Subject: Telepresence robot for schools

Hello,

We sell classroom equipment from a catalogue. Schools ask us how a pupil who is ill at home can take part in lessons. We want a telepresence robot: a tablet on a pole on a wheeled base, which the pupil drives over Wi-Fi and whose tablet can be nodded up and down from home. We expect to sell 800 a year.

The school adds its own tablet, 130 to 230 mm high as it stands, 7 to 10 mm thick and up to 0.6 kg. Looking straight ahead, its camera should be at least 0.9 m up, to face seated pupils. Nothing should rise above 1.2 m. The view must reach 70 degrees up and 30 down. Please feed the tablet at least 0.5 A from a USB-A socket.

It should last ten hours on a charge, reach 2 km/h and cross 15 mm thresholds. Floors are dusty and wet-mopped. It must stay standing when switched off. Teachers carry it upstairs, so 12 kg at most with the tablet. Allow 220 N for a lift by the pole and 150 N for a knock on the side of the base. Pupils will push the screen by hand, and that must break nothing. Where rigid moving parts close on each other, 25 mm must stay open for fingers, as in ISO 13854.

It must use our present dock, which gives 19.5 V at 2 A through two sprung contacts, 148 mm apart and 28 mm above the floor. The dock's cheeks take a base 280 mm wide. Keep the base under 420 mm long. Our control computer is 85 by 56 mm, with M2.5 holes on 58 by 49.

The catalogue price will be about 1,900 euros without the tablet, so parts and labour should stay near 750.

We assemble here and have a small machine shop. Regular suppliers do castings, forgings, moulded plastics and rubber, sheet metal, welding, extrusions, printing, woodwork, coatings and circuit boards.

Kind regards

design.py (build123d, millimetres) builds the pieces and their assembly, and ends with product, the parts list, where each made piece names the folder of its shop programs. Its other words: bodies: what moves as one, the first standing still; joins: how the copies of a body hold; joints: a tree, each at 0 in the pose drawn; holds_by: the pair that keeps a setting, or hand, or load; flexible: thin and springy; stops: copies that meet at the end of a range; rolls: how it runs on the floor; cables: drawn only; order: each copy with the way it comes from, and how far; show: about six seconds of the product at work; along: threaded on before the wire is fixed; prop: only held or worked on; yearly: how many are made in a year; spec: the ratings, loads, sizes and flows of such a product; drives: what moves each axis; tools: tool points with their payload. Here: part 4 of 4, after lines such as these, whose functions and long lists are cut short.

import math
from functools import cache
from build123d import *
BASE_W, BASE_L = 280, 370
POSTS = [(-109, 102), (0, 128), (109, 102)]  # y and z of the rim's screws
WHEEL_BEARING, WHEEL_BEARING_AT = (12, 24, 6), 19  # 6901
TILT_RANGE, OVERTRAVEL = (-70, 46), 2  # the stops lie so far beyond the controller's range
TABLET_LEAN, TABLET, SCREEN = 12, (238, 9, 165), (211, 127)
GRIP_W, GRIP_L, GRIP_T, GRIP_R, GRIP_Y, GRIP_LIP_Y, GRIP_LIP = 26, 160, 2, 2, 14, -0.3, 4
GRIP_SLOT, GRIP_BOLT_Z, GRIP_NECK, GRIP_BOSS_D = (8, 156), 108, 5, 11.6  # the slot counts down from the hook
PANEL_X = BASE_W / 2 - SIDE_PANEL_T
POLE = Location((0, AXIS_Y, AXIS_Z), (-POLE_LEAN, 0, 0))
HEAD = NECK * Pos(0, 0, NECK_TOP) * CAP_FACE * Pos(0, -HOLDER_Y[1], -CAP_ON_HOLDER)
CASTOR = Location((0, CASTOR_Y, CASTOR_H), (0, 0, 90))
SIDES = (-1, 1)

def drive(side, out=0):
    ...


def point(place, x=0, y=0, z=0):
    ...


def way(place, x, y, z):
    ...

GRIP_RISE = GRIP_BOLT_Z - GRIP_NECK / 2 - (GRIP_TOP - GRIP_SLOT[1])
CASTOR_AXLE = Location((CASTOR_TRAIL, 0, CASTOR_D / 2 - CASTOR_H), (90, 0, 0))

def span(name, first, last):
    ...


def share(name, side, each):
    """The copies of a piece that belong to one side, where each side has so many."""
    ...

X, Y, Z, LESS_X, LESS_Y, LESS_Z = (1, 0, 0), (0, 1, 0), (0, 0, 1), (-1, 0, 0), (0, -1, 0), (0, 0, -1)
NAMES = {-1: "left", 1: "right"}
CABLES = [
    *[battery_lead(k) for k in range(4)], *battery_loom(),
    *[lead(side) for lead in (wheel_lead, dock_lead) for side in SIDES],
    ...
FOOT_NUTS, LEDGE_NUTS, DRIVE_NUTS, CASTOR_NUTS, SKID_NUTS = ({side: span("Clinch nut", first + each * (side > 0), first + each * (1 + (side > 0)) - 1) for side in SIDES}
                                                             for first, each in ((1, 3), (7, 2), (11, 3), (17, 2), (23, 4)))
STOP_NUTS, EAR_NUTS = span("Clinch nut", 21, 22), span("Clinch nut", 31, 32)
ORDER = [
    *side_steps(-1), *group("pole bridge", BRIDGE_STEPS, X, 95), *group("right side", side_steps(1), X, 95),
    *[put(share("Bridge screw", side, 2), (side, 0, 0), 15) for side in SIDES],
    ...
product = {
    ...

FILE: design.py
    "joins": [
        *[[nut, NAMES[side].capitalize() + " frame-1", "press"] for side in SIDES for nut in FOOT_NUTS[side] + LEDGE_NUTS[side] + DRIVE_NUTS[side] + SKID_NUTS[side]],
        *[[nut, "Castor bridge-1", "press"] for nut in CASTOR_NUTS[-1] + CASTOR_NUTS[1] + EAR_NUTS],
        *[[nut, "Pole bridge-1", "press"] for nut in span("Bridge nut", 1, 4)], ["Bayonet pin-1", "Pole socket-1", "press"],
        ["Pole-1", "Pole socket-1", "clamp"], ["Motor cartridge-1", "Yoke-1", "clamp"],
        *[[standoff, "Deck-1", "press"] for standoff in span("Computer standoff", 1, 4) + span("Board standoff", 1, 4)],
        *[[nut, "Battery stop-1", "press"] for nut in STOP_NUTS],
        # Each receptacle springs over its blade and latches with a dimple; the plugs' contacts grip and their latches catch
        *[[f"{piece}-{n}", f"{on}-{n}", "press"] for n in (1, 2) for piece, on in (("Battery receptacle", "Battery"), ("Fuse holder", "Battery"), ("Battery fuse", "Fuse holder"))],
        ["Mast socket-1", "Pole bridge-1", "snap"], ["Mast plug-1", "Mast socket-1", "press"], ["Tray socket-1", "Right frame-1", "snap"], ["Tray plug-1", "Tray socket-1", "press"],
        *[[strap, on, "tie"] for strap in span("Battery strap", 1, 2) for on in ("Floor-1", "Battery stop-1")],
        *[[f"Battery pad-{n}", on, "glue"] for n, on in enumerate(("Deck-1", "Deck-1", "Left frame-1", "Right frame-1"), 1)],
        *[[f"Wheel bearing inner ring-{n}", f"Axle-{(n + 1) // 2}", "press"] for n in range(1, 5)],
        *[[f"Panel magnet-{n}", on, how] for n in range(1, 7) for on, how in ((f"Side panel-{(n + 2) // 3}", "glue"), (f"Rim screw-{n}", "magnet"))],
        # The tilt bearings are pressed in with retaining compound, the knurled inserts are set with heat, and the bush holds by its rib
        *[[f"{piece}-{n}", on.replace("#", str(n)), how] for n in (1, 2) for piece, on, how in (
            ("Tyre", "Wheel hub-#", "glue"), ("Circlip", "Bearing housing-#", "snap"), ("Tilt bearing outer ring", "Fork-1", "press"), ("Drum disc", "Drum-#", "glue"),
            ("Cover insert", "Knuckle front-1", "press"), ("Back pad", "Holder-1", "glue"), ("Cable clip", "Pole bridge-1", "glue"), ("Wheel hub", "Hub insert-#", "overmould"),
            ("Charging contact", "Nose skid-#", "press"), ("Stop pin", "Fork-1", "press"), ("Thrust washer", "Yoke-1", "glue"))],
        ["Cable bush-1", "Yoke-1", "press"], ["Fork bush-1", "Fork-1", "glue"], ["Cable tie-1", "Tilt motor-1", "tie"], ["Loudspeaker-1", "Neck inlay-1", "glue"], ["Seam strip-1", "Rear shell-1", "glue"],
        ["Battery thermistor-1", "Battery pad-1", "glue"], ["Lead guard-1", "Deck-1", "glue"], ["Cable clip-3", "Deck-1", "glue"], ["Collar-1", "Fork-1", "glue"],
        ["Gauge lens-1", "Knuckle front-1", "glue"], ["Sensor board-1", "Tilt motor-1", "solder"], ["Sensor magnet-1", "Drum-2", "glue"],
        ["Neck inlay-1", "Neck tube-1", "glue"], ["Jaw pad-1", "Jaw-1", "glue"], ["Grip pad-1", "Grip-1", "glue"],
    ],
    "joints": [
        *[{"name": NAMES[side] + " wheel", "type": "hinge", "on": "base", "moves": NAMES[side] + " wheel", "at": point(drive(side, WHEEL_BEARING_AT + WHEEL_BEARING[2])), "axis": X} for side in SIDES],
        {"name": "castor swivel", "type": "hinge", "on": "base", "moves": "castor", "at": point(CASTOR), "axis": Z},
        *[{"name": f"castor wheel {n}", "type": "hinge", "on": "castor", "moves": f"castor wheel {n}", "at": point(CASTOR * CASTOR_AXLE), "axis": X} for n in (1, 2)],
        # The controller's 116 degrees turn the camera from 82 up to 34 down. A hand that slips the clutch stops the fork's pins on the yoke; even there 27 stay open
        # between the sleeve and the fork's throat or the neck tube, and only the soft collar comes nearer
        {"name": "tilt", "type": "hinge", "on": "base", "moves": "neck", "at": point(POLE), "axis": X, "range": list(TILT_RANGE)},
        {"name": "grip", "type": "slide", "on": "neck", "moves": "grip", "at": point(HEAD, 0, GRIP_Y, GRIP_BOLT_Z), "axis": way(HEAD, *Z), "range": [0, GRIP_RISE],
         "holds_by": ["Grip bolt-1", "Grip-1"]},  # it holds devices 117 to 259 high; the range starts at this tablet's 165
    ],
    "stops": [{"joint": "grip", "at": 0, "between": ["Grip pad-1", "Tablet-1"]}, {"joint": "grip", "at": GRIP_RISE, "between": ["Grip-1", "Grip bolt-1"]}],
    "drives": [
        *[{"joint": NAMES[side] + " wheel", "by": share("Wheel motor", side, 1) + share("Wheel motor shaft", side, 1), "rated": 1.0, "peak": 1.75, "speed": 600} for side in SIDES],  # the bridge chops at 3 A
        {"joint": "tilt", "by": ["Tilt motor-1", "Tilt motor shaft-1"], "rated": 3.0, "peak": 4.0, "speed": 28},  # the peak is at 0.4 A; the clutch slips at 4.5 N m
    ],
    "tools": [{"on": "Holder-1", "at": point(HEAD, 0, TABLET[1] / 2, TABLET[2] / 2), "payload_kg": 0.6}],
    "rolls": {"along": LESS_Y, "wheels": [["left wheel", "Tyre-1"], ["right wheel", "Tyre-2"], ["castor wheel 1", "Castor wheel-1"], ["castor wheel 2", "Castor wheel-2"]]},
    "cables": CABLES,
    "order": ORDER,
    "show": [
        {"move": {"roll": 400}, "seconds": 1.5}, {"light": True, "move": {"tilt": 44}, "seconds": 1.4}, {"move": {"tilt": -60}, "seconds": 2},
        {"move": {"tilt": 0, "roll": 0}, "seconds": 1.7},
    ],
    "spec": {"size": [BASE_W, BASE_L, 1055], "grams": 10800 + 470, "volts": 12, "watts": 17, "run_hours": 10,
             "loads": [{"on": "Pole-1", "newtons": 220, "way": Z, "at": point(POLE, 0, 0, -200)},  # lifted by the pole, with twice its weight
                       {"on": "Side rim-2", "newtons": 150, "way": LESS_X, "at": (PANEL_X, *POSTS[1])}]},  # a knock from the side
}
